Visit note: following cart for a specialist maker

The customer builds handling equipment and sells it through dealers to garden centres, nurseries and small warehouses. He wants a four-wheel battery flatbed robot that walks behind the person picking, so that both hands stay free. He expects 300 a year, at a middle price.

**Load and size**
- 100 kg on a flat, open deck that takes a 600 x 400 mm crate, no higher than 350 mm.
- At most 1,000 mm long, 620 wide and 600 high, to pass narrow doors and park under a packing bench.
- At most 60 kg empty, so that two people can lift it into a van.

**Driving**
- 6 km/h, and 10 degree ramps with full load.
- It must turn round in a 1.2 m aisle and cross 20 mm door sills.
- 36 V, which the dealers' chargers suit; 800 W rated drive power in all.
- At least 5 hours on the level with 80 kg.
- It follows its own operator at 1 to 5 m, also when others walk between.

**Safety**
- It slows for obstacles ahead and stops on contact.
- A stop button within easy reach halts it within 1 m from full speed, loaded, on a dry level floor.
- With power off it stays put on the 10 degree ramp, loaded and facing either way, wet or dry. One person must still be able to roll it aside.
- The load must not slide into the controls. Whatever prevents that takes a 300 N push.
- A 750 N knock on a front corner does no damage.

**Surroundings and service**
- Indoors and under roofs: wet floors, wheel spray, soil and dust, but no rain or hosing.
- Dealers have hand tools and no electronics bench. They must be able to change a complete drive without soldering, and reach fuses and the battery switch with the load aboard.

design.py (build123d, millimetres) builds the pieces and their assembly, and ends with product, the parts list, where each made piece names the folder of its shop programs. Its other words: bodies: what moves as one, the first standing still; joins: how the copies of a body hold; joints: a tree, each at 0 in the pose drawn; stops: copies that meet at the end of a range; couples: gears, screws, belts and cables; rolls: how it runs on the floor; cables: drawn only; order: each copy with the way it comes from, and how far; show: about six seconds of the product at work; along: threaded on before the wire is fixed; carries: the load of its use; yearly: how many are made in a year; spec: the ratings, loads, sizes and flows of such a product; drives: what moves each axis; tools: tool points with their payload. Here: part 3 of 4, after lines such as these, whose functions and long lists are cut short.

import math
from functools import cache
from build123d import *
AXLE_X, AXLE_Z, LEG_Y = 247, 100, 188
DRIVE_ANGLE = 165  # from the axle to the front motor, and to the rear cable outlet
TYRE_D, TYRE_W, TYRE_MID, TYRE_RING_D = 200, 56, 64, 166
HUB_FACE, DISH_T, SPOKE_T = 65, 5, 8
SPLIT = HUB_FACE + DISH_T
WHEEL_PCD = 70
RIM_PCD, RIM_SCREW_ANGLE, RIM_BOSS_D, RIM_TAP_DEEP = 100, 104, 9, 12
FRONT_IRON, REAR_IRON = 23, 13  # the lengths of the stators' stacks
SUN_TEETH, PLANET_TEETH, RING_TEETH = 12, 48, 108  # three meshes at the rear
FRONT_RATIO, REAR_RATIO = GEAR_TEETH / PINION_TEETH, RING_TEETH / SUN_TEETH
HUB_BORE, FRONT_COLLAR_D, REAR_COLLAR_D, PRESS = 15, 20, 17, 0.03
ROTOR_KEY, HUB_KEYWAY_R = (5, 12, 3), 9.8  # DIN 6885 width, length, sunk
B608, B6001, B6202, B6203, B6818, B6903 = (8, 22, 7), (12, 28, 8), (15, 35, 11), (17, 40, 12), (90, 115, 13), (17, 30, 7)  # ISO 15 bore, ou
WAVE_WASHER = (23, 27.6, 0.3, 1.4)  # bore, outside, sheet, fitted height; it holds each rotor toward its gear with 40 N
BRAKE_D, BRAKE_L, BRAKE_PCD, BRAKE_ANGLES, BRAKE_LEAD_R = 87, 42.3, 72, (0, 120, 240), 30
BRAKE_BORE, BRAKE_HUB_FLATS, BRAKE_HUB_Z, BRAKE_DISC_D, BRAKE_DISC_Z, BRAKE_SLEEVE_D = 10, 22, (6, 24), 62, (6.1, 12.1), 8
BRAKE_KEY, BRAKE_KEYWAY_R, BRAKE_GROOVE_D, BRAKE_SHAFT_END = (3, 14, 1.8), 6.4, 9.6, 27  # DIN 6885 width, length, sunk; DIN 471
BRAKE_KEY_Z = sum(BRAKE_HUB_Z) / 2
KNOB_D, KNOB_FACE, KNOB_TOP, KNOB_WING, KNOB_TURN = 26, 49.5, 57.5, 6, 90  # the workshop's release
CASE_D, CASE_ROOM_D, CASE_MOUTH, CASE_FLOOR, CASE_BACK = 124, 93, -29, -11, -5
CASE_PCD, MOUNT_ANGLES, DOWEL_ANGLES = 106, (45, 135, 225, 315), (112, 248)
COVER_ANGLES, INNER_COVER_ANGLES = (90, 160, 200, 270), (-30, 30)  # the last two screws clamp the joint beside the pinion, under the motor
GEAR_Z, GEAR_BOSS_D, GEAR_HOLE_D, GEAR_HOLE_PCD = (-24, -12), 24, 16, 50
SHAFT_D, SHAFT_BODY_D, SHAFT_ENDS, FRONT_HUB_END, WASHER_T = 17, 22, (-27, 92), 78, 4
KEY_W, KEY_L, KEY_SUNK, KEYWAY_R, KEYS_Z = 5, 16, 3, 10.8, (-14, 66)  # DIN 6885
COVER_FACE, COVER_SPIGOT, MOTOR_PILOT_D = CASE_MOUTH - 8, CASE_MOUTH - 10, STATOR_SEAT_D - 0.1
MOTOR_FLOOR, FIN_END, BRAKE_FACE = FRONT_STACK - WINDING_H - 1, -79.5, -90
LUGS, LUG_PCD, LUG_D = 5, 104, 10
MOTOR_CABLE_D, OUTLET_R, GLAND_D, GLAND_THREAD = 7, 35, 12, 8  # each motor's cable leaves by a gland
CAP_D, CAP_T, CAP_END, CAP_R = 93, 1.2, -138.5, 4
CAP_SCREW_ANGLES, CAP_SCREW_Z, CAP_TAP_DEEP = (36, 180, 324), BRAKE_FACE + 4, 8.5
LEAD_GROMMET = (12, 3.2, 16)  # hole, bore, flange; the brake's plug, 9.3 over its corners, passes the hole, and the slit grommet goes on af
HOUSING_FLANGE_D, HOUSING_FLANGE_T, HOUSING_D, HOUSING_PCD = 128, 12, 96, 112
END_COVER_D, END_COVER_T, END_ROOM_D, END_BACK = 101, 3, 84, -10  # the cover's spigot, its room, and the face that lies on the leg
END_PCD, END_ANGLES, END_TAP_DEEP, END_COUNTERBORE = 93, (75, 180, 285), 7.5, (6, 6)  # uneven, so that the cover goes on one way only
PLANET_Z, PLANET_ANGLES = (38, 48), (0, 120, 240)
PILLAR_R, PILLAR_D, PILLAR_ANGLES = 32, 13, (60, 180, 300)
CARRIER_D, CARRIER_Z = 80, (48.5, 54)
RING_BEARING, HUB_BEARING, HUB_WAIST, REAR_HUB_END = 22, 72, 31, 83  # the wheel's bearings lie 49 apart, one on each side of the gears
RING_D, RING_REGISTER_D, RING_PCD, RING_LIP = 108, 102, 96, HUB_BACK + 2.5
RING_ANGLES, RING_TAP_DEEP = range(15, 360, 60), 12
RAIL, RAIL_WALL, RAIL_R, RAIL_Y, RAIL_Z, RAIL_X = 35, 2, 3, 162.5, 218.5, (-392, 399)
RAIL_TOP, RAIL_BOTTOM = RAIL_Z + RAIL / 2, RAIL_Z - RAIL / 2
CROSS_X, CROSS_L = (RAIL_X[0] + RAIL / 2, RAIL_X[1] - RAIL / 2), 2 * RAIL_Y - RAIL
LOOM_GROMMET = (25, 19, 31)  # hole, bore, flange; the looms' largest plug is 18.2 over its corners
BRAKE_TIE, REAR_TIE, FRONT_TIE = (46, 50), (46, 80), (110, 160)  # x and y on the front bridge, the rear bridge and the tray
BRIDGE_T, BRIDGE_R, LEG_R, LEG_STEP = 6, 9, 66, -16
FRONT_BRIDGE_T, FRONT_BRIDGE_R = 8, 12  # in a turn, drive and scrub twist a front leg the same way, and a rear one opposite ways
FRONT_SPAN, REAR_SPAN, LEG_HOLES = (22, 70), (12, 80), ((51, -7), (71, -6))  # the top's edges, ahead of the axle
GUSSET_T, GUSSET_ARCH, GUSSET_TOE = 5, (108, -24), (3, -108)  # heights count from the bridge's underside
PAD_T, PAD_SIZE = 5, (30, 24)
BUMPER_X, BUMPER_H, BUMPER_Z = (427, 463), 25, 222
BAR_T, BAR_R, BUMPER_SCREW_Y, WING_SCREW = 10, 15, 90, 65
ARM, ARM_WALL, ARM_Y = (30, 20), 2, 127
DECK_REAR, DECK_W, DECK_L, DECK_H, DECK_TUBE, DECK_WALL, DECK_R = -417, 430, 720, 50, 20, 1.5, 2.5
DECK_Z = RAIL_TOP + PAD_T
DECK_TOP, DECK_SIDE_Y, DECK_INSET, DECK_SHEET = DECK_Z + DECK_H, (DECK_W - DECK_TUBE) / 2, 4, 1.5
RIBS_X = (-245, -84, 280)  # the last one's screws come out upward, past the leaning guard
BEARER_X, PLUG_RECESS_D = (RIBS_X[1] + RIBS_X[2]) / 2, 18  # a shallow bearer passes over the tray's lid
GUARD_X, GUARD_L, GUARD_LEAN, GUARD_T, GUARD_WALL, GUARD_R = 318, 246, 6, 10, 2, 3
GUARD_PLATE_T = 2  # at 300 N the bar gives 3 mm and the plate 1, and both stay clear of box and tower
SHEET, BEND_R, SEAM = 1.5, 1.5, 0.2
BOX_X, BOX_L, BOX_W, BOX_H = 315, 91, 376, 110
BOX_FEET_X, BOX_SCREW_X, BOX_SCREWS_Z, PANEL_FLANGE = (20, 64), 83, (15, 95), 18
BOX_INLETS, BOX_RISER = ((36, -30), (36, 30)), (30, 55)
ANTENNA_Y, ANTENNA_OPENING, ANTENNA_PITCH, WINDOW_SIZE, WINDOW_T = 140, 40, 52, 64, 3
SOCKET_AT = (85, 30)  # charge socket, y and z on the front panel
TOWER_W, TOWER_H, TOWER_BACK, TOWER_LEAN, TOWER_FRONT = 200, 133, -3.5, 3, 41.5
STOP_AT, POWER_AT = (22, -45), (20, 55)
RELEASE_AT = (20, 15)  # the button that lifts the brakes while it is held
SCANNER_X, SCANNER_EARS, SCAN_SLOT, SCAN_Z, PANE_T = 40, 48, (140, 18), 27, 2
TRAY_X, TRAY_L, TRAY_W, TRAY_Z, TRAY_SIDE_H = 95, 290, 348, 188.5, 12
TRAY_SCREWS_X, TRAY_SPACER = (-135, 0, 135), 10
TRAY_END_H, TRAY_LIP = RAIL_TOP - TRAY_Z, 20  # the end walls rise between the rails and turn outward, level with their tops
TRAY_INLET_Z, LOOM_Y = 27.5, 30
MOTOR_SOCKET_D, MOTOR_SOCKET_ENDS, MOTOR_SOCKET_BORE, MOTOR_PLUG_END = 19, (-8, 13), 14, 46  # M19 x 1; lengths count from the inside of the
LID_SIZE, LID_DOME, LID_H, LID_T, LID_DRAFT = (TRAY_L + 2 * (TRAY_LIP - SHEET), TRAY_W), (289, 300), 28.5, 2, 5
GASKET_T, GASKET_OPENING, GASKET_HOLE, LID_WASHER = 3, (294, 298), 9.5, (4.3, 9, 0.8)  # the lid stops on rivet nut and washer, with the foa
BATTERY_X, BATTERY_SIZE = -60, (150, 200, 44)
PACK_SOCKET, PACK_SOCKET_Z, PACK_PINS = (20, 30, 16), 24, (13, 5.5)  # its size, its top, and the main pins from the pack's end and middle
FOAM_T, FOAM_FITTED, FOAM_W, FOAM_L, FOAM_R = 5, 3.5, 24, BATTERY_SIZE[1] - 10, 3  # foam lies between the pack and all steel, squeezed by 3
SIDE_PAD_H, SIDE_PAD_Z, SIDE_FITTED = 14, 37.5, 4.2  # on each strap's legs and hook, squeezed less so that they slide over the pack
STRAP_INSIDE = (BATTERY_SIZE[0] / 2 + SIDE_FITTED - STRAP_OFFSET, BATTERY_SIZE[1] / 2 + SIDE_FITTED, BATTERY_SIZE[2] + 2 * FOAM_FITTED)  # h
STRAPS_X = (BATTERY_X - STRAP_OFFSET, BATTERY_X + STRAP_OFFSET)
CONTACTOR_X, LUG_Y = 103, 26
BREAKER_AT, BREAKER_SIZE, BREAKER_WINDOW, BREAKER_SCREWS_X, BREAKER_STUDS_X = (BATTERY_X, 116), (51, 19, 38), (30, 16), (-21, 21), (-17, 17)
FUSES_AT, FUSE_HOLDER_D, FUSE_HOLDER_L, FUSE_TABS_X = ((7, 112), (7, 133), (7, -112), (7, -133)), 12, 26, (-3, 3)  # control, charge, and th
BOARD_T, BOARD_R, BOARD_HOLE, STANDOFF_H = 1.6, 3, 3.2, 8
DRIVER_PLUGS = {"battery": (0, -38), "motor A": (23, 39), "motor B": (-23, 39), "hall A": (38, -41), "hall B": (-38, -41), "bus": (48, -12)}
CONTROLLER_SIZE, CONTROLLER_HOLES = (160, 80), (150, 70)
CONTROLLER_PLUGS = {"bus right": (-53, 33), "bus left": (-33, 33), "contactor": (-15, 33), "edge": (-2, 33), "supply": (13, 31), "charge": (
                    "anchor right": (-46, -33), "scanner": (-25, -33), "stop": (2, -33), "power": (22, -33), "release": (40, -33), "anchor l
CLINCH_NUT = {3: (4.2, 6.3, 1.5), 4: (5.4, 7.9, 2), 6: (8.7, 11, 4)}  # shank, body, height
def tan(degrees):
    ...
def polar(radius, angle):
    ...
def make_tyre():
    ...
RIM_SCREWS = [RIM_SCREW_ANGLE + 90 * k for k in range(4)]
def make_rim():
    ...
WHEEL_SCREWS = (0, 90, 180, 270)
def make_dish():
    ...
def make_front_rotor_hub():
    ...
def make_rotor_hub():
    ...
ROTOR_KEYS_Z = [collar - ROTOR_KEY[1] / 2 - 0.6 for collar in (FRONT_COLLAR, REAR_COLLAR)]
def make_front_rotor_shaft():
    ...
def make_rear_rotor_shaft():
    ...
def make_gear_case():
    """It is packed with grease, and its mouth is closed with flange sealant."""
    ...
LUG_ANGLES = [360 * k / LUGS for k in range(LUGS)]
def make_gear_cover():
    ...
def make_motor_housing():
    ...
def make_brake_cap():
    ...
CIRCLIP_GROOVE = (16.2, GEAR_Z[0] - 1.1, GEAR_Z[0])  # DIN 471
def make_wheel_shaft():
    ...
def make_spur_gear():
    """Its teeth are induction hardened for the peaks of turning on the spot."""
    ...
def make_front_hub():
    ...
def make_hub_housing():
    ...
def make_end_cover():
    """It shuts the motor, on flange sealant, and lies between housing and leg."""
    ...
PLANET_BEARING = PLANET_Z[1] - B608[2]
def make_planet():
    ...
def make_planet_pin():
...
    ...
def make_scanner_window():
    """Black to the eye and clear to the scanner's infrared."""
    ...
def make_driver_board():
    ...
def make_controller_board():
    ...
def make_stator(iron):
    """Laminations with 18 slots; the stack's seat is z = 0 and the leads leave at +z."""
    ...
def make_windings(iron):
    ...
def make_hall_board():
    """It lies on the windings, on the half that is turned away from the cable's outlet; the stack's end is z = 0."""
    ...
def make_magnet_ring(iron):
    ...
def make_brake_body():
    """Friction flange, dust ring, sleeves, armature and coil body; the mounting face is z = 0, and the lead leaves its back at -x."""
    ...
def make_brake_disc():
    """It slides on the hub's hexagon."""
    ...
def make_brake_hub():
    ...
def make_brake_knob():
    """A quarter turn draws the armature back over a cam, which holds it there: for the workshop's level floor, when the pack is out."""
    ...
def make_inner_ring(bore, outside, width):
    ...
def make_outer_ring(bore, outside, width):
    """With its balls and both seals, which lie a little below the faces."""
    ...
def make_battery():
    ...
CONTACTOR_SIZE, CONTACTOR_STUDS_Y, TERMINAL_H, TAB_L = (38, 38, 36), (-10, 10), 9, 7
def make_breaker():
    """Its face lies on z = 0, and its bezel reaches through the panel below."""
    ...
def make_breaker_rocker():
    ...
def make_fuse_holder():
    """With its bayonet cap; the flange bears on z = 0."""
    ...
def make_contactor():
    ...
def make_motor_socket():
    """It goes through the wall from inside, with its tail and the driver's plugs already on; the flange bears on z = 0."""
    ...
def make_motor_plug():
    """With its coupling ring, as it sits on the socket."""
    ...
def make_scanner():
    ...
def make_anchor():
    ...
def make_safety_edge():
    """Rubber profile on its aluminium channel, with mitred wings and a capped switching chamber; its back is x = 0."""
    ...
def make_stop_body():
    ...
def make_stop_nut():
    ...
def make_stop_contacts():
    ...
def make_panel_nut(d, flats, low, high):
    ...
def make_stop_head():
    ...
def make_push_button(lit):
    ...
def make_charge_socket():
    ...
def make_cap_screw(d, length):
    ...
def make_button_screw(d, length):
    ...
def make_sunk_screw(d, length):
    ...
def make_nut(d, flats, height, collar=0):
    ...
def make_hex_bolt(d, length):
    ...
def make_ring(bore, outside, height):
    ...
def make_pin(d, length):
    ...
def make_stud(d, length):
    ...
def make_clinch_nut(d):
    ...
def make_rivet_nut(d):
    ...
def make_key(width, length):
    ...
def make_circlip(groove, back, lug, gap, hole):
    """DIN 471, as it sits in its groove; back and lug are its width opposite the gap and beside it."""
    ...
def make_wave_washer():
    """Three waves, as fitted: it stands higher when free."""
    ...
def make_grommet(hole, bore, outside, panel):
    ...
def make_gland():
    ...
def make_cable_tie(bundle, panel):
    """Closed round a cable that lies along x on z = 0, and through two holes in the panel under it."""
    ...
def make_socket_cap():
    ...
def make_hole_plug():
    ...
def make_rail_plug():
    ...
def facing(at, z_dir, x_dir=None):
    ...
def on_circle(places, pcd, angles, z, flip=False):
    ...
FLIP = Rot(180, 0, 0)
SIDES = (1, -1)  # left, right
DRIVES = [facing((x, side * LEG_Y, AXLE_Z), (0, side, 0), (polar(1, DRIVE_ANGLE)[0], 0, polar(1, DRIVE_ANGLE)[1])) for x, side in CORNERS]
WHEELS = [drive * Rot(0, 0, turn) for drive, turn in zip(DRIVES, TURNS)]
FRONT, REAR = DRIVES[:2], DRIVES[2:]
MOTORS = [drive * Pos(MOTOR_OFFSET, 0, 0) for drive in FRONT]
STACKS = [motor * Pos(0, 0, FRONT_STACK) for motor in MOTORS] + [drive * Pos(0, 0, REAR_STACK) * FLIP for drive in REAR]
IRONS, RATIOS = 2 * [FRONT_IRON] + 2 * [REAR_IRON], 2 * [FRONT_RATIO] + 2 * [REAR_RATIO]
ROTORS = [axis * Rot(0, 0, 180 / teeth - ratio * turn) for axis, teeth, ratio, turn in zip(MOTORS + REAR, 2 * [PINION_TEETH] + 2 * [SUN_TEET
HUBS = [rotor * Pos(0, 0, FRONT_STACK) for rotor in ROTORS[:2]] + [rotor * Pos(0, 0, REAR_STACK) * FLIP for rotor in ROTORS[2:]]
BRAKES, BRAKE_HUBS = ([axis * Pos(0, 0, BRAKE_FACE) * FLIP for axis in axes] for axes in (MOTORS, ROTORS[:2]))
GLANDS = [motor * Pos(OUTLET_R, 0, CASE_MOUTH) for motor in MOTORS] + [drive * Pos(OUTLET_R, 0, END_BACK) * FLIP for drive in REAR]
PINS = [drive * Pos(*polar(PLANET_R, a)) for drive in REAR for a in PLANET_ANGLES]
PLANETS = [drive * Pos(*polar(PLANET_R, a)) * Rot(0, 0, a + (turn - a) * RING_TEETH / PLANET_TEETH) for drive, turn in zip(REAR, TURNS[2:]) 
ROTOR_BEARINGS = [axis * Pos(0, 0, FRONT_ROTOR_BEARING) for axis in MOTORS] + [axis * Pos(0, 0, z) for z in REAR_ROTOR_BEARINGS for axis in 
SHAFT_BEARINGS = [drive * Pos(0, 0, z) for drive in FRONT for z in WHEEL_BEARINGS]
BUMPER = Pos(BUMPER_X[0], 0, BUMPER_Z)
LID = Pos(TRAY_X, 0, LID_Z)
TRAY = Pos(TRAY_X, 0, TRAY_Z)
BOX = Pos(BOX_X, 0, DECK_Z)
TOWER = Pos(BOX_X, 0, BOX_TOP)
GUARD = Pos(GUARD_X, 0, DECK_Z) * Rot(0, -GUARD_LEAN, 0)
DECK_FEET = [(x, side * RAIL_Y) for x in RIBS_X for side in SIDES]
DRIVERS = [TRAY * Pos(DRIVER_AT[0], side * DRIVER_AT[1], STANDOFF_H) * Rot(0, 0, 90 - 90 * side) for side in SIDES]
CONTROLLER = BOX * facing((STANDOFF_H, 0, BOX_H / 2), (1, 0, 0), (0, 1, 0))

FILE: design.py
ANTENNAS = [BOX * facing((BOX_L, side * ANTENNA_Y, BOX_H / 2), (1, 0, 0), (0, 1, 0)) for side in SIDES]
SOCKET = BOX * facing((BOX_L - SHEET, *SOCKET_AT), (1, 0, 0), (0, 1, 0))
STOP, POWER, RELEASE = (TOWER * Pos(*at, TOWER_H) for at in (STOP_AT, POWER_AT, RELEASE_AT))
STRAPS = [TRAY * Pos(x, 0, SHEET) * Rot(0, 0, turn) for x, turn in zip(STRAPS_X, (180, 0))]
SIDE_PADS = [facing((STRAP_INSIDE[0], 0, SIDE_PAD_Z), (-1, 0, 0), (0, 1, 0))] + [facing((0, side * STRAP_INSIDE[1], SIDE_PAD_Z), (0, -side, 0), (1, 0, 0)) for side in SIDES]
BREAKER, FUSES = TRAY * Pos(*BREAKER_AT, SHEET), [TRAY * Pos(*at) for at in FUSES_AT]
MOTOR_SOCKETS = [TRAY * facing((end * (TRAY_L / 2 - SHEET), y, TRAY_INLET_Z), (end, 0, 0), (0, end, 0)) for _, end, y in TRAY_INLETS[:4]]

if __name__ == "__main__":
    rail, cross_member, rail_plug, bumper_arm, deck_pad, box_pad = make_rail(), make_cross_member(), make_rail_plug(), make_bumper_arm(), make_deck_pad(), make_box_pad()
    deck_rib, guard_post, hole_plug, strap, driver_board = make_deck_rib(), make_guard_post(), make_hole_plug(), make_battery_strap(), make_driver_board()
    tyre, rim, dish, antenna_window, anchor = make_tyre(), make_rim(), make_dish(), make_antenna_window(), make_anchor()
    front_stator, front_windings, front_magnet_ring, front_rotor_hub = make_stator(FRONT_IRON), make_windings(FRONT_IRON), make_magnet_ring(FRONT_IRON), make_front_rotor_hub()
    stator, windings, magnet_ring, rear_rotor_hub, hall_board = make_stator(REAR_IRON), make_windings(REAR_IRON), make_magnet_ring(REAR_IRON), make_rotor_hub(), make_hall_board()
    brake_body, brake_disc, brake_hub, brake_knob = make_brake_body(), make_brake_disc(), make_brake_hub(), make_brake_knob()
    gear_case, gear_cover, motor_housing, brake_cap = make_gear_case(), make_gear_cover(), make_motor_housing(), make_brake_cap()
    wheel_shaft, spur_gear, front_hub, front_rotor_shaft = make_wheel_shaft(), make_spur_gear(), make_front_hub(), make_front_rotor_shaft()
    hub_housing, end_cover, planet, planet_pin, pillar = make_hub_housing(), make_end_cover(), make_planet(), make_planet_pin(), make_pillar()
    stub_axle, rear_hub, ring_gear, rear_rotor_shaft = make_stub_axle(), make_rear_hub(), make_ring_gear(), make_rear_rotor_shaft()
    inner = {size: make_inner_ring(*size) for size in (B608, B6001, B6202, B6203, B6818, B6903)}
    outer = {size: make_outer_ring(*size) for size in inner}
    cap = cache(make_cap_screw)
    button = cache(make_button_screw)
    sunk = cache(make_sunk_screw)
    clinch = cache(make_clinch_nut)
    rivet_nut = cache(make_rivet_nut)
    ring = cache(make_ring)
    nut = cache(make_nut)
    key = cache(make_key)
    grommet = cache(make_grommet)
    tie = cache(make_cable_tie)
    panel_nut = cache(make_panel_nut)
    gland, wave_washer, battery_pad, side_pad = make_gland(), make_wave_washer(), make_battery_pad(), make_side_pad()
    motor_socket, motor_plug, fuse_holder = make_motor_socket(), make_motor_plug(), make_fuse_holder()
    stud, dowel, hub_bolt = make_stud(4, 12), make_pin(5, 16), make_hex_bolt(8, 16)
    circlip, brake_circlip = make_circlip(CIRCLIP_GROOVE[0], 2.3, 3.8, 3.3, 1.7), make_circlip(BRAKE_GROOVE_D, 1.8, 3.3, 2.4, 1.5)

    assembly = Compound(children=[
        *[Pos(0, side * RAIL_Y, RAIL_Z) * rail for side in SIDES],  # Rail
        *[Pos(x, 0, RAIL_Z) * Rot(0, 0, 90) * cross_member for x in CROSS_X],  # Cross member
        Pos(AXLE_X, 0, AXLE_Z) * make_front_bridge(),  # Front bridge-1
        Pos(-AXLE_X, 0, AXLE_Z) * make_rear_bridge(),  # Rear bridge-1
        facing((AXLE_X + FRONT_SPAN[1] - GUSSET_T, 0, RAIL_BOTTOM - FRONT_BRIDGE_T), (1, 0, 0), (0, 1, 0)) * make_gusset(),  # Gusset-1
        facing((REAR_SPAN[1] - AXLE_X - GUSSET_T, 0, RAIL_BOTTOM - BRIDGE_T), (1, 0, 0), (0, 1, 0)) * make_rear_gusset(),  # Rear gusset-1
        *[Pos(RAIL_X[1], side * ARM_Y, BUMPER_Z) * bumper_arm for side in SIDES],  # Bumper arm
        BUMPER * make_bumper_bar(),  # Bumper bar-1
        BUMPER * make_safety_edge(),  # Safety edge-1
        *[BUMPER * place * facing((-BAR_T, 0, 0), (-1, 0, 0)) * button(4, 16) for place in BUMPER_SCREWS],  # Bumper screw
        *[facing((x, side * RAIL_Y, RAIL_Z), (end, 0, 0), (0, 1, 0)) * rail_plug for x, end in zip(RAIL_X, (-1, 1)) for side in SIDES],  # Rail plug
        *[Pos(TRAY_X + x, y, RAIL_BOTTOM) * FLIP * rivet_nut(4) for x, y in TRAY_SCREWS],  # Tray rivet nut
        *[Pos(REAR_TIE[0] - AXLE_X, side * REAR_TIE[1], RAIL_BOTTOM) * tie(MOTOR_CABLE_D, BRIDGE_T) for side in SIDES],  # Rear cable tie
        *[Pos(BRAKE_TIE[0] + AXLE_X, side * BRAKE_TIE[1], RAIL_BOTTOM) * tie(3, FRONT_BRIDGE_T) for side in SIDES],  # Brake lead tie
        *[TRAY * facing((FRONT_TIE[0], side * FRONT_TIE[1], 0), (0, 0, -1), (0, 1, 0)) * tie(MOTOR_CABLE_D, SHEET) for side in SIDES],  # Front cable tie
        *[Pos(x, y, RAIL_TOP) * deck_pad for x, y in DECK_FEET],  # Deck pad
        *[Pos(BOX_X + x, y, RAIL_TOP) * box_pad for x, y in BOX_FEET],  # Box pad

        Pos(0, DECK_SIDE_Y, DECK_Z + DECK_H / 2) * make_deck_side_left(),  # Deck side left-1
        Pos(0, -DECK_SIDE_Y, DECK_Z + DECK_H / 2) * make_deck_side_right(),  # Deck side right-1
        Pos(DECK_REAR + DECK_TUBE / 2, 0, DECK_Z + DECK_H / 2) * Rot(0, 0, 90) * make_deck_end(),  # Deck end-1
        *[Pos(x, 0, DECK_Z + DECK_H / 2) * Rot(0, 0, 90) * deck_rib for x in RIBS_X],  # Deck rib
        Pos(BEARER_X, 0, DECK_TOP - DECK_TUBE / 2) * Rot(0, 0, 90) * make_deck_bearer(),  # Deck bearer-1
        Pos(DECK_MIDDLE, 0, DECK_TOP) * make_deck_sheet(),  # Deck sheet-1
        *[GUARD * facing((0, side * DECK_SIDE_Y, 0), (-side, 0, 0), (0, 0, 1)) * guard_post for side in SIDES],  # Guard post
        GUARD * facing((0, 0, GUARD_L - DECK_TUBE / 2), (1, 0, 0), (0, 1, 0)) * make_guard_bar(),  # Guard bar-1
        GUARD * Pos(-(GUARD_T + GUARD_PLATE_T) / 2, 0, GUARD_FOOT) * make_guard_plate(),  # Guard plate-1
        *[Pos(x, y, DECK_Z + DECK_WALL) * cap(5, 8) for x, y in DECK_FEET],  # Deck screw
        *[Pos(x, y, DECK_TOP) * hole_plug for x, y in DECK_FEET],  # Hole plug

        TRAY * make_belly_tray(),  # Belly tray-1
        *[TRAY * Pos(x, y, SHEET) * ring(4.3, 8, TRAY_SPACER) for x, y in TRAY_SCREWS],  # Tray spacer
        *[TRAY * Pos(x, y) * FLIP * cap(4, 25) for x, y in TRAY_SCREWS],  # Tray screw
        *[TRAY * Pos(x, y) * stud for x, y in STRAP_STUDS + UNIT_STUDS],  # Stud
        *[TRAY * Pos(x, y, SHEET + (SHEET if (x, y) in STRAP_STUDS else 4)) * nut(4, 7, 3.2, 1.8) for x, y in STRAP_STUDS + UNIT_STUDS],  # Stud nut
        *[place * motor_socket for place in MOTOR_SOCKETS],  # Motor socket
        *[place * Pos(0, 0, SHEET) * panel_nut(MOTOR_SOCKET_D, 22, 0, 3) for place in MOTOR_SOCKETS],  # Motor socket nut
        *[place * motor_plug for place in MOTOR_SOCKETS],  # Motor plug

        *[TRAY * facing((end * TRAY_L / 2, y, TRAY_INLET_Z), (end, 0, 0)) * grommet(*LOOM_GROMMET, SHEET) for _, end, y in TRAY_INLETS[4:]],  # Loom grommet
        *[place * battery_pad for place in STRAPS],  # Battery pad
        *[place * Pos(0, 0, STRAP_INSIDE[2]) * FLIP * battery_pad for place in STRAPS],  # Battery pad
        *[place * face * side_pad for place in STRAPS for face in SIDE_PADS],  # Side pad
        TRAY * Pos(BATTERY_X, 0, SHEET + FOAM_FITTED) * make_battery(),  # Battery-1
        *[place * strap for place in STRAPS],  # Battery strap
        BREAKER * make_breaker(),  # Main breaker-1
        BREAKER * make_breaker_rocker(),  # Breaker rocker-1
        *[TRAY * Pos(x, y) * FLIP * button(3, 6) for x, y in BREAKER_SCREWS],  # Breaker screw
        *[place * fuse_holder for place in FUSES],  # Fuse holder
        *[place * Pos(0, 0, SHEET) * panel_nut(FUSE_HOLDER_D, 14, 0, 3) for place in FUSES],  # Fuse holder nut
        TRAY * Pos(CONTACTOR_X, 0, SHEET) * make_contactor(),  # Contactor-1
        *[TRAY * Pos(x, y) * ring(3, CLINCH_NUT[3][0], STANDOFF_H) for x, y in DRIVER_POSTS],  # Standoff
        *[place * driver_board for place in DRIVERS],  # Driver board
        *[TRAY * Pos(x, y, STANDOFF_H + BOARD_T) * cap(3, 6) for x, y in DRIVER_POSTS],  # Board screw
        *[Pos(TRAY_X + x, y, RAIL_TOP) * rivet_nut(4) for x, y in LID_SCREWS],  # Tray rivet nut
        *[LID * Pos(x, y, -LID_WASHER[2]) * ring(*LID_WASHER) for x, y in LID_SCREWS],  # Lid washer
        LID * Pos(0, 0, -GASKET_T) * make_lid_gasket(),  # Lid gasket-1
        LID * make_tray_lid(),  # Tray lid-1
        *[LID * Pos(x, y, LID_T) * button(4, 16) for x, y in LID_SCREWS],  # Lid screw

        BOX * make_control_box(),  # Control box-1
        *[BOX * Pos(x, y, SHEET) * clinch(6) for x, y in BOX_FEET],  # Box nut
        *[BOX * Pos(x, y, -PAD_T - RAIL_WALL) * FLIP * cap(6, 16) for x, y in BOX_FEET],  # Box screw
        *[BOX * Pos(*p) * grommet(*LOOM_GROMMET, SHEET) for p in [(x, y, SHEET) for x, y in BOX_INLETS] + [(*BOX_RISER, BOX_H)]],  # Loom grommet
        *[CONTROLLER * Pos(x, y, -STANDOFF_H) * ring(3, CLINCH_NUT[3][0], STANDOFF_H) for x, y in grid(CONTROLLER_HOLES)],  # Standoff
        CONTROLLER * make_controller_board(),  # Controller board-1
        *[CONTROLLER * Pos(x, y, BOARD_T) * cap(3, 6) for x, y in grid(CONTROLLER_HOLES)],  # Board screw
        BOX * make_front_panel(),  # Front panel-1
        *[BOX * facing((BOX_SCREW_X, side * (PANEL_W / 2 - SHEET), z), (0, -side, 0)) * clinch(4) for side in SIDES for z in BOX_SCREWS_Z],  # Cover nut
        *[BOX * facing((BOX_SCREW_X, side * BOX_W / 2, z), (0, side, 0)) * cap(4, 8) for side in SIDES for z in BOX_SCREWS_Z],  # Cover screw
        *[place * antenna_window for place in ANTENNAS],  # Antenna window
        *[place * Pos(0, 0, -SHEET) * anchor for place in ANTENNAS],  # Radio anchor
        *[place * Pos(x, y, WINDOW_T) * button(3, 12) for place in ANTENNAS for x, y in grid((ANTENNA_PITCH, ANTENNA_PITCH))],  # Window screw
        SOCKET * make_charge_socket(),  # Charge socket-1
        SOCKET * Pos(0, 0, SHEET - 2) * panel_nut(16, 18, 2, 4),  # Charge socket nut-1
        SOCKET * make_socket_cap(),  # Socket cap-1

        TOWER * make_tower_front(),  # Tower front-1
        TOWER * make_tower_side_left(),  # Tower side left-1
        TOWER * make_tower_side_right(),  # Tower side right-1
        TOWER * HATCH.location * make_tower_hatch(),  # Tower hatch-1
        *[TOWER * Pos(x, y, SHEET) * clinch(4) for x, y in TOWER_FEET],  # Cover nut
        *[TOWER * Pos(x, y, -SHEET) * FLIP * cap(4, 8) for x, y in TOWER_FEET],  # Cover screw
        *[TOWER * HATCH.location * Pos(y, z, -SHEET) * FLIP * clinch(4) for y, z in HATCH_SCREWS],  # Cover nut
        *[TOWER * HATCH.location * Pos(y, z, SHEET) * cap(4, 8) for y, z in HATCH_SCREWS],  # Cover screw
        TOWER * SLOPE.location * Pos(0, 0, -SHEET - PANE_T) * make_scanner_window(),  # Scanner window-1
        TOWER * Pos(SCANNER_X, 0) * make_scanner(),  # Laser scanner-1
        *[TOWER * Pos(x, y, -SHEET) * FLIP * clinch(3) for x, y in SCANNER_FEET],  # Scanner nut
        *[TOWER * Pos(x, y, 3) * cap(3, 8) for x, y in SCANNER_FEET],  # Scanner screw
        STOP * make_stop_body(),  # Stop button body-1
        STOP * make_stop_head(),  # Stop button head-1
        STOP * Pos(0, 0, 2 - SHEET) * make_stop_nut(),  # Stop button nut-1
        STOP * make_stop_contacts(),  # Stop button contacts-1
        POWER * make_push_button(lit=True),  # Power button-1
        POWER * Pos(0, 0, 2 - SHEET) * panel_nut(19, 22, -5, -2),  # Power button nut-1
        RELEASE * make_push_button(lit=False),  # Release button-1
        RELEASE * Pos(0, 0, 2 - SHEET) * panel_nut(19, 22, -5, -2),  # Release button nut-1

        *[place * tyre for place in WHEELS],  # Tyre
        *[place * rim for place in WHEELS],  # Rim
        *[place * dish for place in WHEELS],  # Dish
        *[place * sunk(4, 12) for place in on_circle(WHEELS, RIM_PCD, RIM_SCREWS, HUB_FACE, True)],  # Rim screw
        *[place * cap(6, 12) for place in on_circle(WHEELS, WHEEL_PCD, WHEEL_SCREWS, SPLIT)],  # Wheel screw
        *[place * Pos(0, 0, z) * ring(8.4, 21, WASHER_T) for place, z in zip(WHEELS, (FRONT_HUB_END, FRONT_HUB_END, REAR_HUB_END, REAR_HUB_END))],  # Hub washer

        *[place * front_stator for place in STACKS[:2]],  # Front stator
        *[place * front_windings for place in STACKS[:2]],  # Front windings
        *[place * front_magnet_ring for place in STACKS[:2]],  # Front magnet ring
        *[place * front_rotor_hub for place in HUBS[:2]],  # Front rotor hub
        *[place * stator for place in STACKS[2:]],  # Stator
        *[place * windings for place in STACKS[2:]],  # Windings
        *[place * magnet_ring for place in STACKS[2:]],  # Magnet ring
        *[place * rear_rotor_hub for place in HUBS[2:]],  # Rotor hub
        *[place * Pos(0, 0, iron) * hall_board for place, iron in zip(STACKS, IRONS)],  # Hall board
        *[place * facing((HUB_BORE / 2 - ROTOR_KEY[2], 0, ROTOR_KEYS_Z[k // 2]), (1, 0, 0), (0, 0, 1)) * key(*ROTOR_KEY[:2]) for k, place in enumerate(ROTORS)],  # Rotor key
        *[place * inner[B6001] for place in ROTOR_BEARINGS],  # Rotor bearing inner
        *[place * outer[B6001] for place in ROTOR_BEARINGS],  # Rotor bearing outer
        *[place * Pos(0, 0, -WAVE_WASHER[3]) * wave_washer for place in ROTOR_BEARINGS[:4]],  # Wave washer
        *[place * facing((BRAKE_BORE / 2 - BRAKE_KEY[2], 0, BRAKE_KEY_Z), (1, 0, 0), (0, 0, 1)) * key(*BRAKE_KEY[:2]) for place in BRAKE_HUBS],  # Brake key
        *[place * brake_hub for place in BRAKE_HUBS],  # Brake hub
        *[place * Pos(0, 0, BRAKE_HUB_Z[1]) * brake_circlip for place in BRAKE_HUBS],  # Brake circlip
        *[place * brake_disc for place in BRAKE_HUBS],  # Brake disc
        *[place * brake_body for place in BRAKES],  # Brake body
        *[place * brake_knob for place in BRAKES],  # Brake knob
        *[place * cap(4, 50) for place in on_circle(BRAKES, BRAKE_PCD, BRAKE_ANGLES, BRAKE_L)],  # Brake screw

        *[place * gear_case for place in FRONT],  # Gear case
        *[place * cap(6, 20) for place in on_circle(FRONT, CASE_PCD, MOUNT_ANGLES, CASE_BACK + FRONT_BRIDGE_T)],  # Drive screw
        *[place * inner[B6203] for place in SHAFT_BEARINGS],  # Shaft bearing inner
        *[place * outer[B6203] for place in SHAFT_BEARINGS],  # Shaft bearing outer
        *[place * wheel_shaft for place in WHEELS[:2]],  # Wheel shaft
        *[place * facing((SHAFT_D / 2 - KEY_SUNK, 0, z), (1, 0, 0), (0, 0, 1)) * key(KEY_W, KEY_L) for place in WHEELS[:2] for z in KEYS_Z],  # Shaft key
        *[place * spur_gear for place in WHEELS[:2]],  # Spur gear
        *[place * Pos(0, 0, GEAR_Z[0] - 1) * circlip for place in WHEELS[:2]],  # Circlip
        *[place * front_hub for place in WHEELS[:2]],  # Front hub
        *[place * Pos(0, 0, FRONT_HUB_END + WASHER_T) * nut(8, 13, 6.8, 2.4) for place in WHEELS[:2]],  # Hub nut
        *[place * dowel for place in on_circle(FRONT, CASE_PCD, DOWEL_ANGLES, COVER_FACE + 0.5)],  # Dowel
        *[place * gear_cover for place in FRONT],  # Gear cover
        *[place * cap(5, 20) for drive in FRONT for angles, z in ((COVER_ANGLES, COVER_FACE), (INNER_COVER_ANGLES, COVER_SPIGOT)) for place in on_circle([drive], CASE_PCD, angles, z, True)],  # Case screw
        *[place * front_rotor_shaft for place in ROTORS[:2]],  # Front rotor shaft
        *[place * Pos(0, 0, COVER_SPIGOT) * inner[B6903] for place in MOTORS],  # Pinion bearing inner
        *[place * Pos(0, 0, COVER_SPIGOT) * outer[B6903] for place in MOTORS],  # Pinion bearing outer
        *[place * gland for place in GLANDS],  # Cable gland
        *[place * motor_housing for place in MOTORS],  # Motor housing
        *[place * cap(4, 50) for place in on_circle(MOTORS, LUG_PCD, LUG_ANGLES, FIN_END, True)],  # Motor screw
        *[place * brake_cap for place in MOTORS],  # Brake cap
        *[place * Pos(-BRAKE_LEAD_R, 0, CAP_END) * FLIP * grommet(*LEAD_GROMMET, CAP_T) for place in MOTORS],  # Lead grommet
        *[place * facing((*polar(CAP_D / 2, a), CAP_SCREW_Z), (*polar(1, a), 0)) * button(3, 6) for place in MOTORS for a in CAP_SCREW_ANGLES],  # Cap screw

        *[place * hub_housing for place in REAR],  # Hub housing
        *[place * cap(6, 30) for place in on_circle(REAR, HOUSING_PCD, MOUNT_ANGLES, END_BACK - BRIDGE_T, True)],  # Rear drive screw
        *[place * end_cover for place in REAR],  # End cover
        *[place * cap(3, 12) for place in on_circle(REAR, END_PCD, END_ANGLES, END_BACK + END_COUNTERBORE[1], True)],  # End screw
        *[place * rear_rotor_shaft for place in ROTORS[2:]],  # Rear rotor shaft
        *[place * planet_pin for place in PINS],  # Planet pin
        *[place * planet for place in PLANETS],  # Planet
        *[place * Pos(0, 0, PLANET_BEARING) * inner[B608] for place in PINS],  # Planet bearing inner
        *[place * Pos(0, 0, PLANET_BEARING) * outer[B608] for place in PINS],  # Planet bearing outer
        *[place * Pos(0, 0, PLANET_Z[1]) * ring(8.05, 14, 0.5) for place in PINS],  # Planet shim
        *[place * pillar for place in on_circle(REAR, 2 * PILLAR_R, PILLAR_ANGLES, 0)],  # Pillar
        *[place * sunk(6, 25) for place in on_circle(REAR, 2 * PILLAR_R, PILLAR_ANGLES, CARRIER_Z[1])],  # Pillar screw
        *[place * stub_axle for place in REAR],  # Stub axle
        *[place * Pos(0, 0, HUB_BEARING) * inner[B6202] for place in REAR],  # Hub bearing inner
        *[place * Pos(0, 0, HUB_BEARING) * outer[B6202] for place in REAR],  # Hub bearing outer
        *[place * Pos(0, 0, RING_BEARING) * inner[B6818] for place in REAR],  # Ring bearing inner
        *[place * Pos(0, 0, RING_BEARING) * outer[B6818] for place in REAR],  # Ring bearing outer
        *[place * rear_hub for place in WHEELS[2:]],  # Rear hub
        *[place * ring_gear for place in WHEELS[2:]],  # Ring gear
        *[place * sunk(3, 16) for place in on_circle(WHEELS[2:], RING_PCD, RING_ANGLES, HUB_FACE)],  # Ring screw
        *[place * Pos(0, 0, REAR_HUB_END + WASHER_T) * hub_bolt for place in REAR],  # Hub bolt
    ])


# ================================================================ product
def copies(name, *numbers):
    return [f"{name}-{n}" for n in numbers]


def block(name, count, k=1):
    """The k-th run of so many copies."""
    return copies(name, *range(count * (k - 1) + 1, count * k + 1))


def way(place, x=0, y=0, z=0):
    return [round(v, 4) for v in (place * Pos(x, y, z)).position - place.position]


def spot(place, x=0, y=0, z=0):
    return [round(v, 3) for v in (place * Pos(x, y, z)).position]


def put(names, direction=None, travel=40):
    return {"put": names if isinstance(names, list) else [names], **({"from": list(direction), "travel": travel} if direction else {})}


def bearing(kind, n):
    return [f"{kind} bearing inner-{n}", f"{kind} bearing outer-{n}"]


def cable(d, finish, *points):
    """A cable along straight runs, bent round each corner to a little over three diameters."""
    points = [Vector(p) for p in points]
    runs = [b - a for a, b in zip(points, points[1:])]
    legs = [0, *[3.3 * d * tan(a.get_angle(b) / 2) for a, b in zip(runs, runs[1:])], 0]
    through = []
    for start, run, first, last in zip(points, runs, legs, legs[1:]):
        along = run.normalized()
        stations = (first, run.length - last) if run.length > first + last + 1 else (run.length * first / (first + last),)
        through += [["frame", [round(v, 2) for v in start + along * s], [round(v, 4) for v in along]] for s in stations]
    return {"d": d, "finish": finish, "through": through}


ABOVE, BELOW, AHEAD, BEHIND, LEFT, RIGHT = (0, 0, 1), (0, 0, -1), (1, 0, 0), (-1, 0, 0), (0, 1, 0), (0, -1, 0)
NAMES = ["front left", "front right", "rear left", "rear right"]


def motor_piece(name, k):
    """The k-th drive's copy of a piece that is longer in front."""
    return f"Front {name.lower()}-{k}" if k < 3 else f"{name}-{k - 2}"


def rotor_shaft(k):
    return f"Front rotor shaft-{k}" if k < 3 else f"Rear rotor shaft-{k - 2}"


def rotor_bearings(k):
    """At the inboard end and at the gear's."""
    return bearing("Rotor", k), bearing("Pinion", k) if k < 3 else bearing("Rotor", k + 2)


def rotor_steps(k):
    """Both bearings are pressed on by their inner rings; their outer rings later slide into their seats."""
    out, inward = way(DRIVES[k - 1], z=1), way(DRIVES[k - 1], z=-1)
    return {"group": f"rotor {k}", "steps": [
        put(rotor_shaft(k)), put(f"Rotor key-{k}", way(ROTORS[k - 1], x=1), 20), put(motor_piece("Rotor hub", k), inward, 80), put(motor_piece("Magnet ring", k), way(STACKS[k - 1], z=-1), 80),
        put(rotor_bearings(k)[0], inward, 50), put(rotor_bearings(k)[1], out, 50), *[put(f"Brake key-{k}", way(ROTORS[k - 1], x=1), 40)] * (k < 3)]}


def motor_steps(k):
    """The rotor goes in through a 0.5 plastic sleeve, which keeps the magnets off the stator until the first bearing is home."""
    mouth = way(STACKS[k - 1], z=1)
    return [put([motor_piece("Stator", k), motor_piece("Windings", k)], mouth, 50), put(f"Hall board-{k}", mouth), *[put(f"Wave washer-{k}", mouth, 55)] * (k < 3), put(f"@rotor {k}", mouth, 85)]


def brake_steps(k):
    inward = way(DRIVES[k - 1], z=-1)
    return [put(f"Brake hub-{k}", inward, 30), put(f"Brake circlip-{k}", inward, 10), put([f"Brake body-{k}", f"Brake disc-{k}", f"Brake knob-{k}"], inward, 35), put(block("Brake screw", 3, k), inward, 70)]


def front_steps(k):
    drive, wheel = DRIVES[k - 1], WHEELS[k - 1]
    out, inward = way(drive, z=1), way(drive, z=-1)
    return [rotor_steps(k),
            {"group": f"motor {k}", "steps": [put(f"Motor housing-{k}"), *motor_steps(k)]},
            {"group": f"wheel shaft {k}", "steps": [put(f"Wheel shaft-{k}"), put(bearing("Shaft", 2 * k), out, 60)]},
            {"group": f"gear motor {k}", "steps": [
                put(f"Gear case-{k}"), put(f"@wheel shaft {k}", out, 100), put(bearing("Shaft", 2 * k - 1), inward, 50),
                {"put": [f"Shaft key-{2 * k - 1}"], "path": [way(wheel, x=3.5), way(wheel, z=-40)]}, put(f"Shaft key-{2 * k}", way(wheel, x=1), 70),
                put(f"Spur gear-{k}", inward), put(f"Circlip-{k}", inward, 20), put(block("Dowel", 2, k), inward, 30), put(f"Gear cover-{k}", inward, 30), put(block("Case screw", 6, k), inward, 30),
                put(f"Cable gland-{k}", out, 20), put(f"@motor {k}", inward), put(block("Motor screw", LUGS, k), inward, 70),
                *brake_steps(k), put(f"Brake cap-{k}", inward, 70), put(f"Lead grommet-{k}", inward, 20),
                *[put(name, way(drive, *polar(1, a)), 30) for name, a in zip(block("Cap screw", 3, k), CAP_SCREW_ANGLES)]]},
            {"put": [f"@gear motor {k}"], "turn": {"at": spot(drive), "axis": RIGHT, "angle": 270 - DRIVE_ANGLE},  # it goes in with its motor down, past the other one's knob
             "path": [way(drive, z=-60), [0, 0, -10], way(drive, z=-38), [-250, 0, -60]]},
            put(block("Drive screw", 4, k), out, 100), put(f"Front hub-{k}", out, 50), put(f"Hub washer-{k}", out, 25), put(f"Hub nut-{k}", out, 25), {"put": [f"Motor plug-{k}"], "path": [[TRAY_LIP, 0, 0], [0, 0, 60]]}]


def rear_steps(k):
    n, drive = k - 2, DRIVES[k - 1]
    out, inward = way(drive, z=1), way(drive, z=-1)
    planets = range(3 * n - 2, 3 * n + 1)
    return [rotor_steps(k),
            *[{"group": f"planet {p}", "steps": [put(f"Planet-{p}"), put(bearing("Planet", p), out, 20)]} for p in planets],
            {"group": f"hub {k}", "steps": [put(f"Rear hub-{n}"), put(bearing("Hub", n), out, 20), put(f"Ring gear-{n}", inward, 20), put(block("Ring screw", 6, n), out), put(bearing("Ring", n), inward, 20)]},
            {"group": f"hub drive {k}", "steps": [
                put(f"Hub housing-{n}"), put(block("Planet pin", 3, n), out, 20), *[put(f"@planet {p}", out, 25) for p in planets], put(block("Planet shim", 3, n), out, 15),
                put(block("Pillar", 3, n), out, 25), put(f"Stub axle-{n}", out, 20), put(block("Pillar screw", 3, n), out, 60),
                *motor_steps(k), put(f"Wave washer-{k}", inward, 35), put(f"End cover-{n}", inward, 50), put(block("End screw", 3, n), inward, 50),
                put(f"Cable gland-{k}", inward, 20), put(f"@hub {k}", out, 65), put(f"Hub washer-{k}", out, 15), put(f"Hub bolt-{n}", out, 25)]},
            put(f"@hub drive {k}", out, 80), put(block("Rear drive screw", 4, n), inward, 80), put(f"Motor plug-{k}", BEHIND, 15)]


def wheel_steps(k):
    out, inward = way(DRIVES[k - 1], z=1), way(DRIVES[k - 1], z=-1)
    return [{"group": f"wheel {k}", "steps": [put(f"Dish-{k}"), put(f"Tyre-{k}", out, 60), put(f"Rim-{k}", out, 30), put(block("Rim screw", 4, k), inward, 50)]},
            put(f"@wheel {k}", out, 70), put(block("Wheel screw", 4, k), out, 40)]


# Weldments and sheet pieces are powder-coated, threads masked, before any plug, grommet or unit goes in; each cable is laid with its unit. Neither has a step
# Each drive gets its plug and its test run on the bench. The breaker stays off and the charge fuse out until the front panel is shut, so that no lead outside the tray is handled live.
ORDER = [
    put("Rail-1"), put(block("Cross member", 2), RIGHT), put("Rail-2", RIGHT), put(["Front bridge-1", "Rear bridge-1"], BELOW), put(["Gusset-1", "Rear gusset-1"], AHEAD, 20),
    put(block("Bumper arm", 2), AHEAD), put("Bumper bar-1", AHEAD),
    put(block("Deck pad", 6) + block("Box pad", 4), ABOVE, 20), put(block("Tray rivet nut", 6), BELOW, 20), put(block("Tray rivet nut", 6, 2), ABOVE, 20),
    put(copies("Rail plug", 1, 2), BEHIND, 20), put(copies("Rail plug", 3, 4), AHEAD, 13.5),
    put("Safety edge-1", AHEAD), *[put(name, way(place, x=-1), 60) for name, place in zip(block("Bumper screw", 4), BUMPER_SCREWS)],
    *[{"group": f"strap {k}", "steps": [put(f"Battery strap-{k}"), put(f"Battery pad-{k + 2}", BELOW, 60), *[put(name, way(place * face, z=1), 10) for name, face in zip(block("Side pad", 3, k), SIDE_PADS)]]}
      for k, place in enumerate(STRAPS, 1)],
    {"group": "tray", "steps": [
        put("Belly tray-1"), put(block("Stud", 6), BELOW, 20), put(block("Standoff", 8), BELOW, 20), put(copies("Loom grommet", 1, 2), AHEAD, 10), put(copies("Tray rivet nut", 13, 14), ABOVE, 20),
        put(block("Fuse holder", 4), BELOW, 40), put(block("Fuse holder nut", 4), ABOVE, 60), put(["Main breaker-1", "Breaker rocker-1"], ABOVE, 60), put(block("Breaker screw", 2), BELOW, 20),
        *[step for k, (inward, out) in enumerate(((BEHIND, AHEAD), (AHEAD, BEHIND)), 1) for step in (put(block("Motor socket", 2, k), inward, 20), put(block("Motor socket nut", 2, k), out, 25))],
        put("Contactor-1", ABOVE, 60), put(block("Driver board", 2), ABOVE, 60), put(block("Board screw", 8), ABOVE, 60),
        put(block("Battery pad", 2), ABOVE, 60), put("Battery-1", ABOVE, 60), put("@strap 1", ABOVE, 60), put("@strap 2", ABOVE, 60), put(block("Stud nut", 6), ABOVE, 60), put(block("Tray spacer", 6), ABOVE, 60)]},
    put("@tray", BELOW, 220), put(block("Tray screw", 6), BELOW, 40),
    *front_steps(1), *front_steps(2), *rear_steps(3), *rear_steps(4),
    *[{"group": f"tower side {hand}", "steps": [put(f"Tower side {hand}-1"), put(copies("Cover nut", *feet), ABOVE, 15), put(copies("Cover nut", *back), way(HATCH.location, z=-1), 15)]}
      for hand, feet, back in (("left", (5, 7), (9, 10)), ("right", (6, 8), (11, 12)))],
    {"group": "tower", "steps": [
        put("Tower front-1"), put("@tower side left", LEFT), put("@tower side right", RIGHT),
        put("Scanner window-1", way(SLOPE.location, z=-1), 15), put(["Stop button body-1", "Stop button head-1"], ABOVE, 45), put("Stop button nut-1", BELOW, 140), put("Stop button contacts-1", BELOW, 140),
        put(["Power button-1", "Release button-1"], ABOVE, 45), put(["Power button nut-1", "Release button nut-1"], BELOW, 140)]},
    {"group": "panel", "steps": [
        put("Front panel-1"), put(copies("Cover nut", 1, 2), RIGHT, 15), put(copies("Cover nut", 3, 4), LEFT, 15), put(block("Radio anchor", 2), BEHIND), put(block("Antenna window", 2), AHEAD),
        put(block("Window screw", 8), AHEAD, 20), put("Charge socket-1", BEHIND), put("Charge socket nut-1", AHEAD, 20), put("Socket cap-1", AHEAD, 20)]},
    {"group": "box", "steps": [
        put("Control box-1"), put(block("Box nut", 4), ABOVE, 15), put(block("Scanner nut", 2), BELOW, 15), put(copies("Standoff", 9, 10, 11, 12), BEHIND, 15), put(copies("Loom grommet", 3, 4, 5), ABOVE, 10),
        put("Laser scanner-1", ABOVE), put(block("Scanner screw", 2), ABOVE), put("@tower", ABOVE, 60), put(copies("Cover screw", 5, 6, 7, 8), BELOW, 20),
        put("Tower hatch-1", way(HATCH.location, z=1), 20), put(copies("Cover screw", 9, 10, 11, 12), way(HATCH.location, z=1), 20),
        put("Controller board-1", AHEAD, 100), put(copies("Board screw", 9, 10, 11, 12), AHEAD, 100)]},
    {"group": "deck", "steps": [
        put("Deck side left-1"), put(["Deck end-1", "Deck bearer-1"] + block("Deck rib", 3), RIGHT), put("Deck side right-1", RIGHT), put("Deck sheet-1", ABOVE, 20), put(block("Guard post", 2), AHEAD), put("Guard bar-1", ABOVE), put("Guard plate-1", BEHIND)]},
    {"group": "lid", "steps": [put("Tray lid-1"), put("Lid gasket-1", BELOW, 15), put(block("Lid washer", 8), BELOW, 15)]},
    put("@lid", ABOVE, 40), put(block("Lid screw", 8), ABOVE, 50),
    put("@deck", ABOVE, 60), put(block("Deck screw", 6), ABOVE, 80), put(block("Hole plug", 6), ABOVE, 15),
    put("@box", AHEAD, 120), put(block("Box screw", 4), BELOW, 50),
    put("@panel", AHEAD, 30), put(copies("Cover screw", 1, 2), LEFT, 20), put(copies("Cover screw", 3, 4), RIGHT, 20),
    {"put": block("Front cable tie", 2) + block("Rear cable tie", 2) + block("Brake lead tie", 2), "in_place": "tied"},
    *[step for k in (1, 2, 3, 4) for step in wheel_steps(k)]]

BODIES, JOINTS, STOPS, COUPLES, JOINS = {"frame": ["Rail-1"]}, [], [], [], []
for k, (name, drive) in enumerate(zip(NAMES, DRIVES), 1):
    n, shaft, hub, magnets = k - 2, rotor_shaft(k), motor_piece("Rotor hub", k), motor_piece("Magnet ring", k)
    inner_rings = [rings[0] for rings in rotor_bearings(k)]
    wheel = [f"Tyre-{k}", f"Rim-{k}", f"Dish-{k}", *block("Rim screw", 4, k), *block("Wheel screw", 4, k)]
    rotor = [shaft, f"Rotor key-{k}", hub, magnets, *inner_rings]
    JOINTS += [{"name": name, "type": "hinge", "on": "frame", "moves": f"{name} wheel", "at": spot(drive, z=TYRE_MID), "axis": LEFT},
               {"name": f"{name} rotor", "type": "hinge", "on": "frame", "moves": f"{name} rotor", "at": spot(STACKS[k - 1]), "axis": LEFT}]
    JOINS += [[f"Tyre-{k}", f"Dish-{k}", "press"], [f"Tyre-{k}", f"Rim-{k}", "press"], [hub, shaft, "press"], [magnets, hub, "glue"], [f"Hall board-{k}", motor_piece("Windings", k), "glue"],
              *[[ring_name, shaft, "press"] for ring_name in inner_rings]]
    if k < 3:
        release = [f"Brake knob-{k}", f"Brake body-{k}"]
        BODIES[f"{name} release"] = release[:1]
        JOINTS += [{"name": f"{name} release", "type": "hinge", "on": "frame", "moves": f"{name} release", "at": spot(BRAKES[k - 1], z=BRAKE_L), "axis": way(BRAKES[k - 1], z=1), "range": [0, KNOB_TURN], "holds_by": release}]
        STOPS += [{"joint": f"{name} release", "at": angle, "between": release} for angle in (0, KNOB_TURN)]
        rotor += [f"Brake key-{k}", f"Brake hub-{k}", f"Brake circlip-{k}", f"Brake disc-{k}"]
        wheel += [f"Wheel shaft-{k}", f"Spur gear-{k}", f"Circlip-{k}", f"Front hub-{k}", f"Hub washer-{k}", f"Hub nut-{k}", *block("Shaft key", 2, k), *block("Shaft bearing inner", 2, k)]
        COUPLES += [{"follows": f"{name} rotor", "drive": name, "ratio": -FRONT_RATIO, "between": [shaft, f"Spur gear-{k}"]}]
        JOINS += [[f"Front stator-{k}", f"Motor housing-{k}", "glue"], [f"Circlip-{k}", f"Wheel shaft-{k}", "snap"], [f"Brake circlip-{k}", shaft, "snap"], [f"Lead grommet-{k}", f"Brake cap-{k}", "snap"],
                  *[[dowel_name, f"Gear case-{k}", "press"] for dowel_name in block("Dowel", 2, k)], *[[ring_name, f"Wheel shaft-{k}", "press"] for ring_name in block("Shaft bearing inner", 2, k)]]
    else:
        wheel += [f"Rear hub-{n}", f"Ring gear-{n}", *block("Ring screw", 6, n), f"Hub bearing outer-{n}", f"Ring bearing outer-{n}"]
        JOINS += [[f"Stator-{n}", f"Hub housing-{n}", "glue"], [f"Hub bearing outer-{n}", f"Rear hub-{n}", "press"], [f"Ring bearing outer-{n}", f"Ring gear-{n}", "press"]]
        for p in range(3 * n - 2, 3 * n + 1):
            BODIES[f"planet {p}"] = [f"Planet-{p}", f"Planet bearing outer-{p}"]
            JOINTS += [{"name": f"planet {p}", "type": "hinge", "on": "frame", "moves": f"planet {p}", "at": spot(PINS[p - 1], z=PLANET_BEARING), "axis": LEFT}]
            COUPLES += [{"follows": f"planet {p}", "drive": name, "ratio": RING_TEETH / PLANET_TEETH, "between": [f"Planet-{p}", f"Ring gear-{n}"]}]
            JOINS += [[f"Planet pin-{p}", f"Hub housing-{n}", "press"], [f"Planet bearing outer-{p}", f"Planet-{p}", "press"]]
        COUPLES += [{"follows": f"planet {p}", "drive": f"{name} rotor", "ratio": -SUN_TEETH / PLANET_TEETH, "between": [f"Planet-{p}", shaft]} for p in (3 * n - 2, 3 * n - 1)]
        COUPLES += [{"follows": f"{name} rotor", "drive": f"planet {3 * n}", "ratio": -PLANET_TEETH / SUN_TEETH, "between": [shaft, f"Planet-{3 * n}"]}]
    BODIES[f"{name} wheel"], BODIES[f"{name} rotor"] = wheel, rotor


def each(names, others, how):
    return [[a, b, how] for a in names for b in others]

# Screws that clamp metal and have no lock nut go in with medium thread locker, which has no join of its own
# Those of the tray's lid, the antenna windows and the scanner go in dry, with a polyamide patch to DIN 267-28: M4 at 0.3 N m and M3 at 0.15 over the patch's drag
JOINS += [
    # MIG fillets on the chassis and deck, TIG on the guard and tower; the deck sheet is stitched
    *each(block("Cross member", 2) + ["Front bridge-1", "Rear bridge-1"], block("Rail", 2), "weld"), ["Gusset-1", "Front bridge-1", "weld"], ["Rear gusset-1", "Rear bridge-1", "weld"],
    *each(block("Bumper arm", 2), ["Cross member-2", "Bumper bar-1"], "weld"),
    *each(["Deck end-1", "Deck bearer-1", "Deck sheet-1"] + block("Deck rib", 3), ["Deck side left-1", "Deck side right-1"], "weld"), *each(["Deck sheet-1"], ["Deck end-1", "Deck bearer-1"] + block("Deck rib", 3), "weld"),
    ["Guard post-1", "Deck side left-1", "weld"], ["Guard post-2", "Deck side right-1", "weld"], *each(block("Guard post", 2), ["Guard bar-1"], "weld"),
    *each(["Guard plate-1"], block("Guard post", 2) + ["Guard bar-1", "Deck sheet-1"], "weld"),
    *each(["Tower side left-1", "Tower side right-1"], ["Tower front-1"], "weld"), ["Scanner window-1", "Tower front-1", "glue"], *each(block("Battery pad", 2), ["Belly tray-1"], "glue"),
    *[[name, f"Rail-{1 + k % 2}", how] for piece, count, how in (("Deck pad", 6, "weld"), ("Box pad", 4, "weld"), ("Tray rivet nut", 12, "crimp"), ("Rail plug", 4, "press")) for k, name in enumerate(block(piece, count))],
    *[[name, f"Deck rib-{1 + k // 2}", "snap"] for k, name in enumerate(block("Hole plug", 6))], ["Socket cap-1", "Charge socket-1", "press"],
    *each(copies("Tray rivet nut", 13, 14), ["Belly tray-1"], "crimp"), *each(["Lid gasket-1"] + block("Lid washer", 8), ["Tray lid-1"], "glue"),
    *each(block("Front cable tie", 2), ["Belly tray-1"], "tie"), *each(block("Rear cable tie", 2), ["Rear bridge-1"], "tie"), *each(block("Brake lead tie", 2), ["Front bridge-1"], "tie"),
    *[join for k in (1, 2) for join in each([f"Battery pad-{k + 2}", *block("Side pad", 3, k)], [f"Battery strap-{k}"], "glue")],
    *each(block("Loom grommet", 2), ["Belly tray-1"], "snap"), *each(copies("Loom grommet", 3, 4, 5), ["Control box-1"], "snap"),
    *each(block("Stud", 6) + block("Standoff", 8), ["Belly tray-1"], "press"), *each(block("Box nut", 4) + block("Scanner nut", 2) + copies("Standoff", 9, 10, 11, 12), ["Control box-1"], "press"),
    *each(block("Cover nut", 4), ["Front panel-1"], "press"), *each(copies("Cover nut", 5, 7, 9, 10), ["Tower side left-1"], "press"), *each(copies("Cover nut", 6, 8, 11, 12), ["Tower side right-1"], "press")]


def driver_pad(k, plug, x=0, z=BOARD_T):
    return spot(DRIVERS[k], DRIVER_PLUGS[plug][0] + x, DRIVER_PLUGS[plug][1], z)


def over(point, z):
    return [point[0], point[1], z]


def to_controller(plug, x=0):
    """The last corner and the end of a lead that goes into a socket of the controller."""
    return [spot(CONTROLLER, CONTROLLER_PLUGS[plug][0] + x, CONTROLLER_PLUGS[plug][1], z) for z in (34, BOARD_T)]


def up_inlet(side, x, y, z):
    """From under the control box up through one of its floor grommets."""
    return [spot(BOX, BOX_INLETS[side > 0][0] + x, BOX_INLETS[side > 0][1] + y, h) for h in (z - DECK_Z, 25)]


def down_riser(x, y, z):
    return [spot(BOX, BOX_RISER[0] + x, BOX_RISER[1] + y, h) for h in (BOX_H + z, BOX_H - 25)]


def loom(side, y, z, start=CONTACTOR_X - 30):
    """From beside the contactor, through the tray's grommet, to the control box."""
    return [[TRAY_X + start, side * LOOM_Y + y, INLET + z]] + up_inlet(side, -z, y, INLET + z)


def from_pack(y, z):
    """Up from a pin of the pack's socket."""
    pin = spot(TRAY, BATTERY_X + BATTERY_SIZE[0] / 2 + PACK_PINS[0], y, SHEET + FOAM_FITTED + PACK_SOCKET_Z)
    return [pin, over(pin, z)]


BREAKER_IN, BREAKER_OUT = [spot(BREAKER, x, 0, BREAKER_SIZE[2] + TERMINAL_H) for x in BREAKER_STUDS_X]
CONTACTOR_OUT, CONTACTOR_IN = [spot(TRAY, CONTACTOR_X, y, SHEET + CONTACTOR_SIZE[2] + TERMINAL_H) for y in CONTACTOR_STUDS_Y]
CONTROL_IN, CONTROL_OUT, CHARGE_IN, CHARGE_OUT = [spot(holder, x, 0, FUSE_HOLDER_L + TAB_L) for holder in FUSES[:2] for x in FUSE_TABS_X]
INLET, LOW, HIGH = TRAY_Z + TRAY_INLET_Z, RAIL_Z + 16, DECK_Z + 20  # leads leave the tray, and arch under its lid, at these heights
AISLE = TRAY_X + CONTACTOR_X - 60  # between the drivers, where the control leads come down to their loom
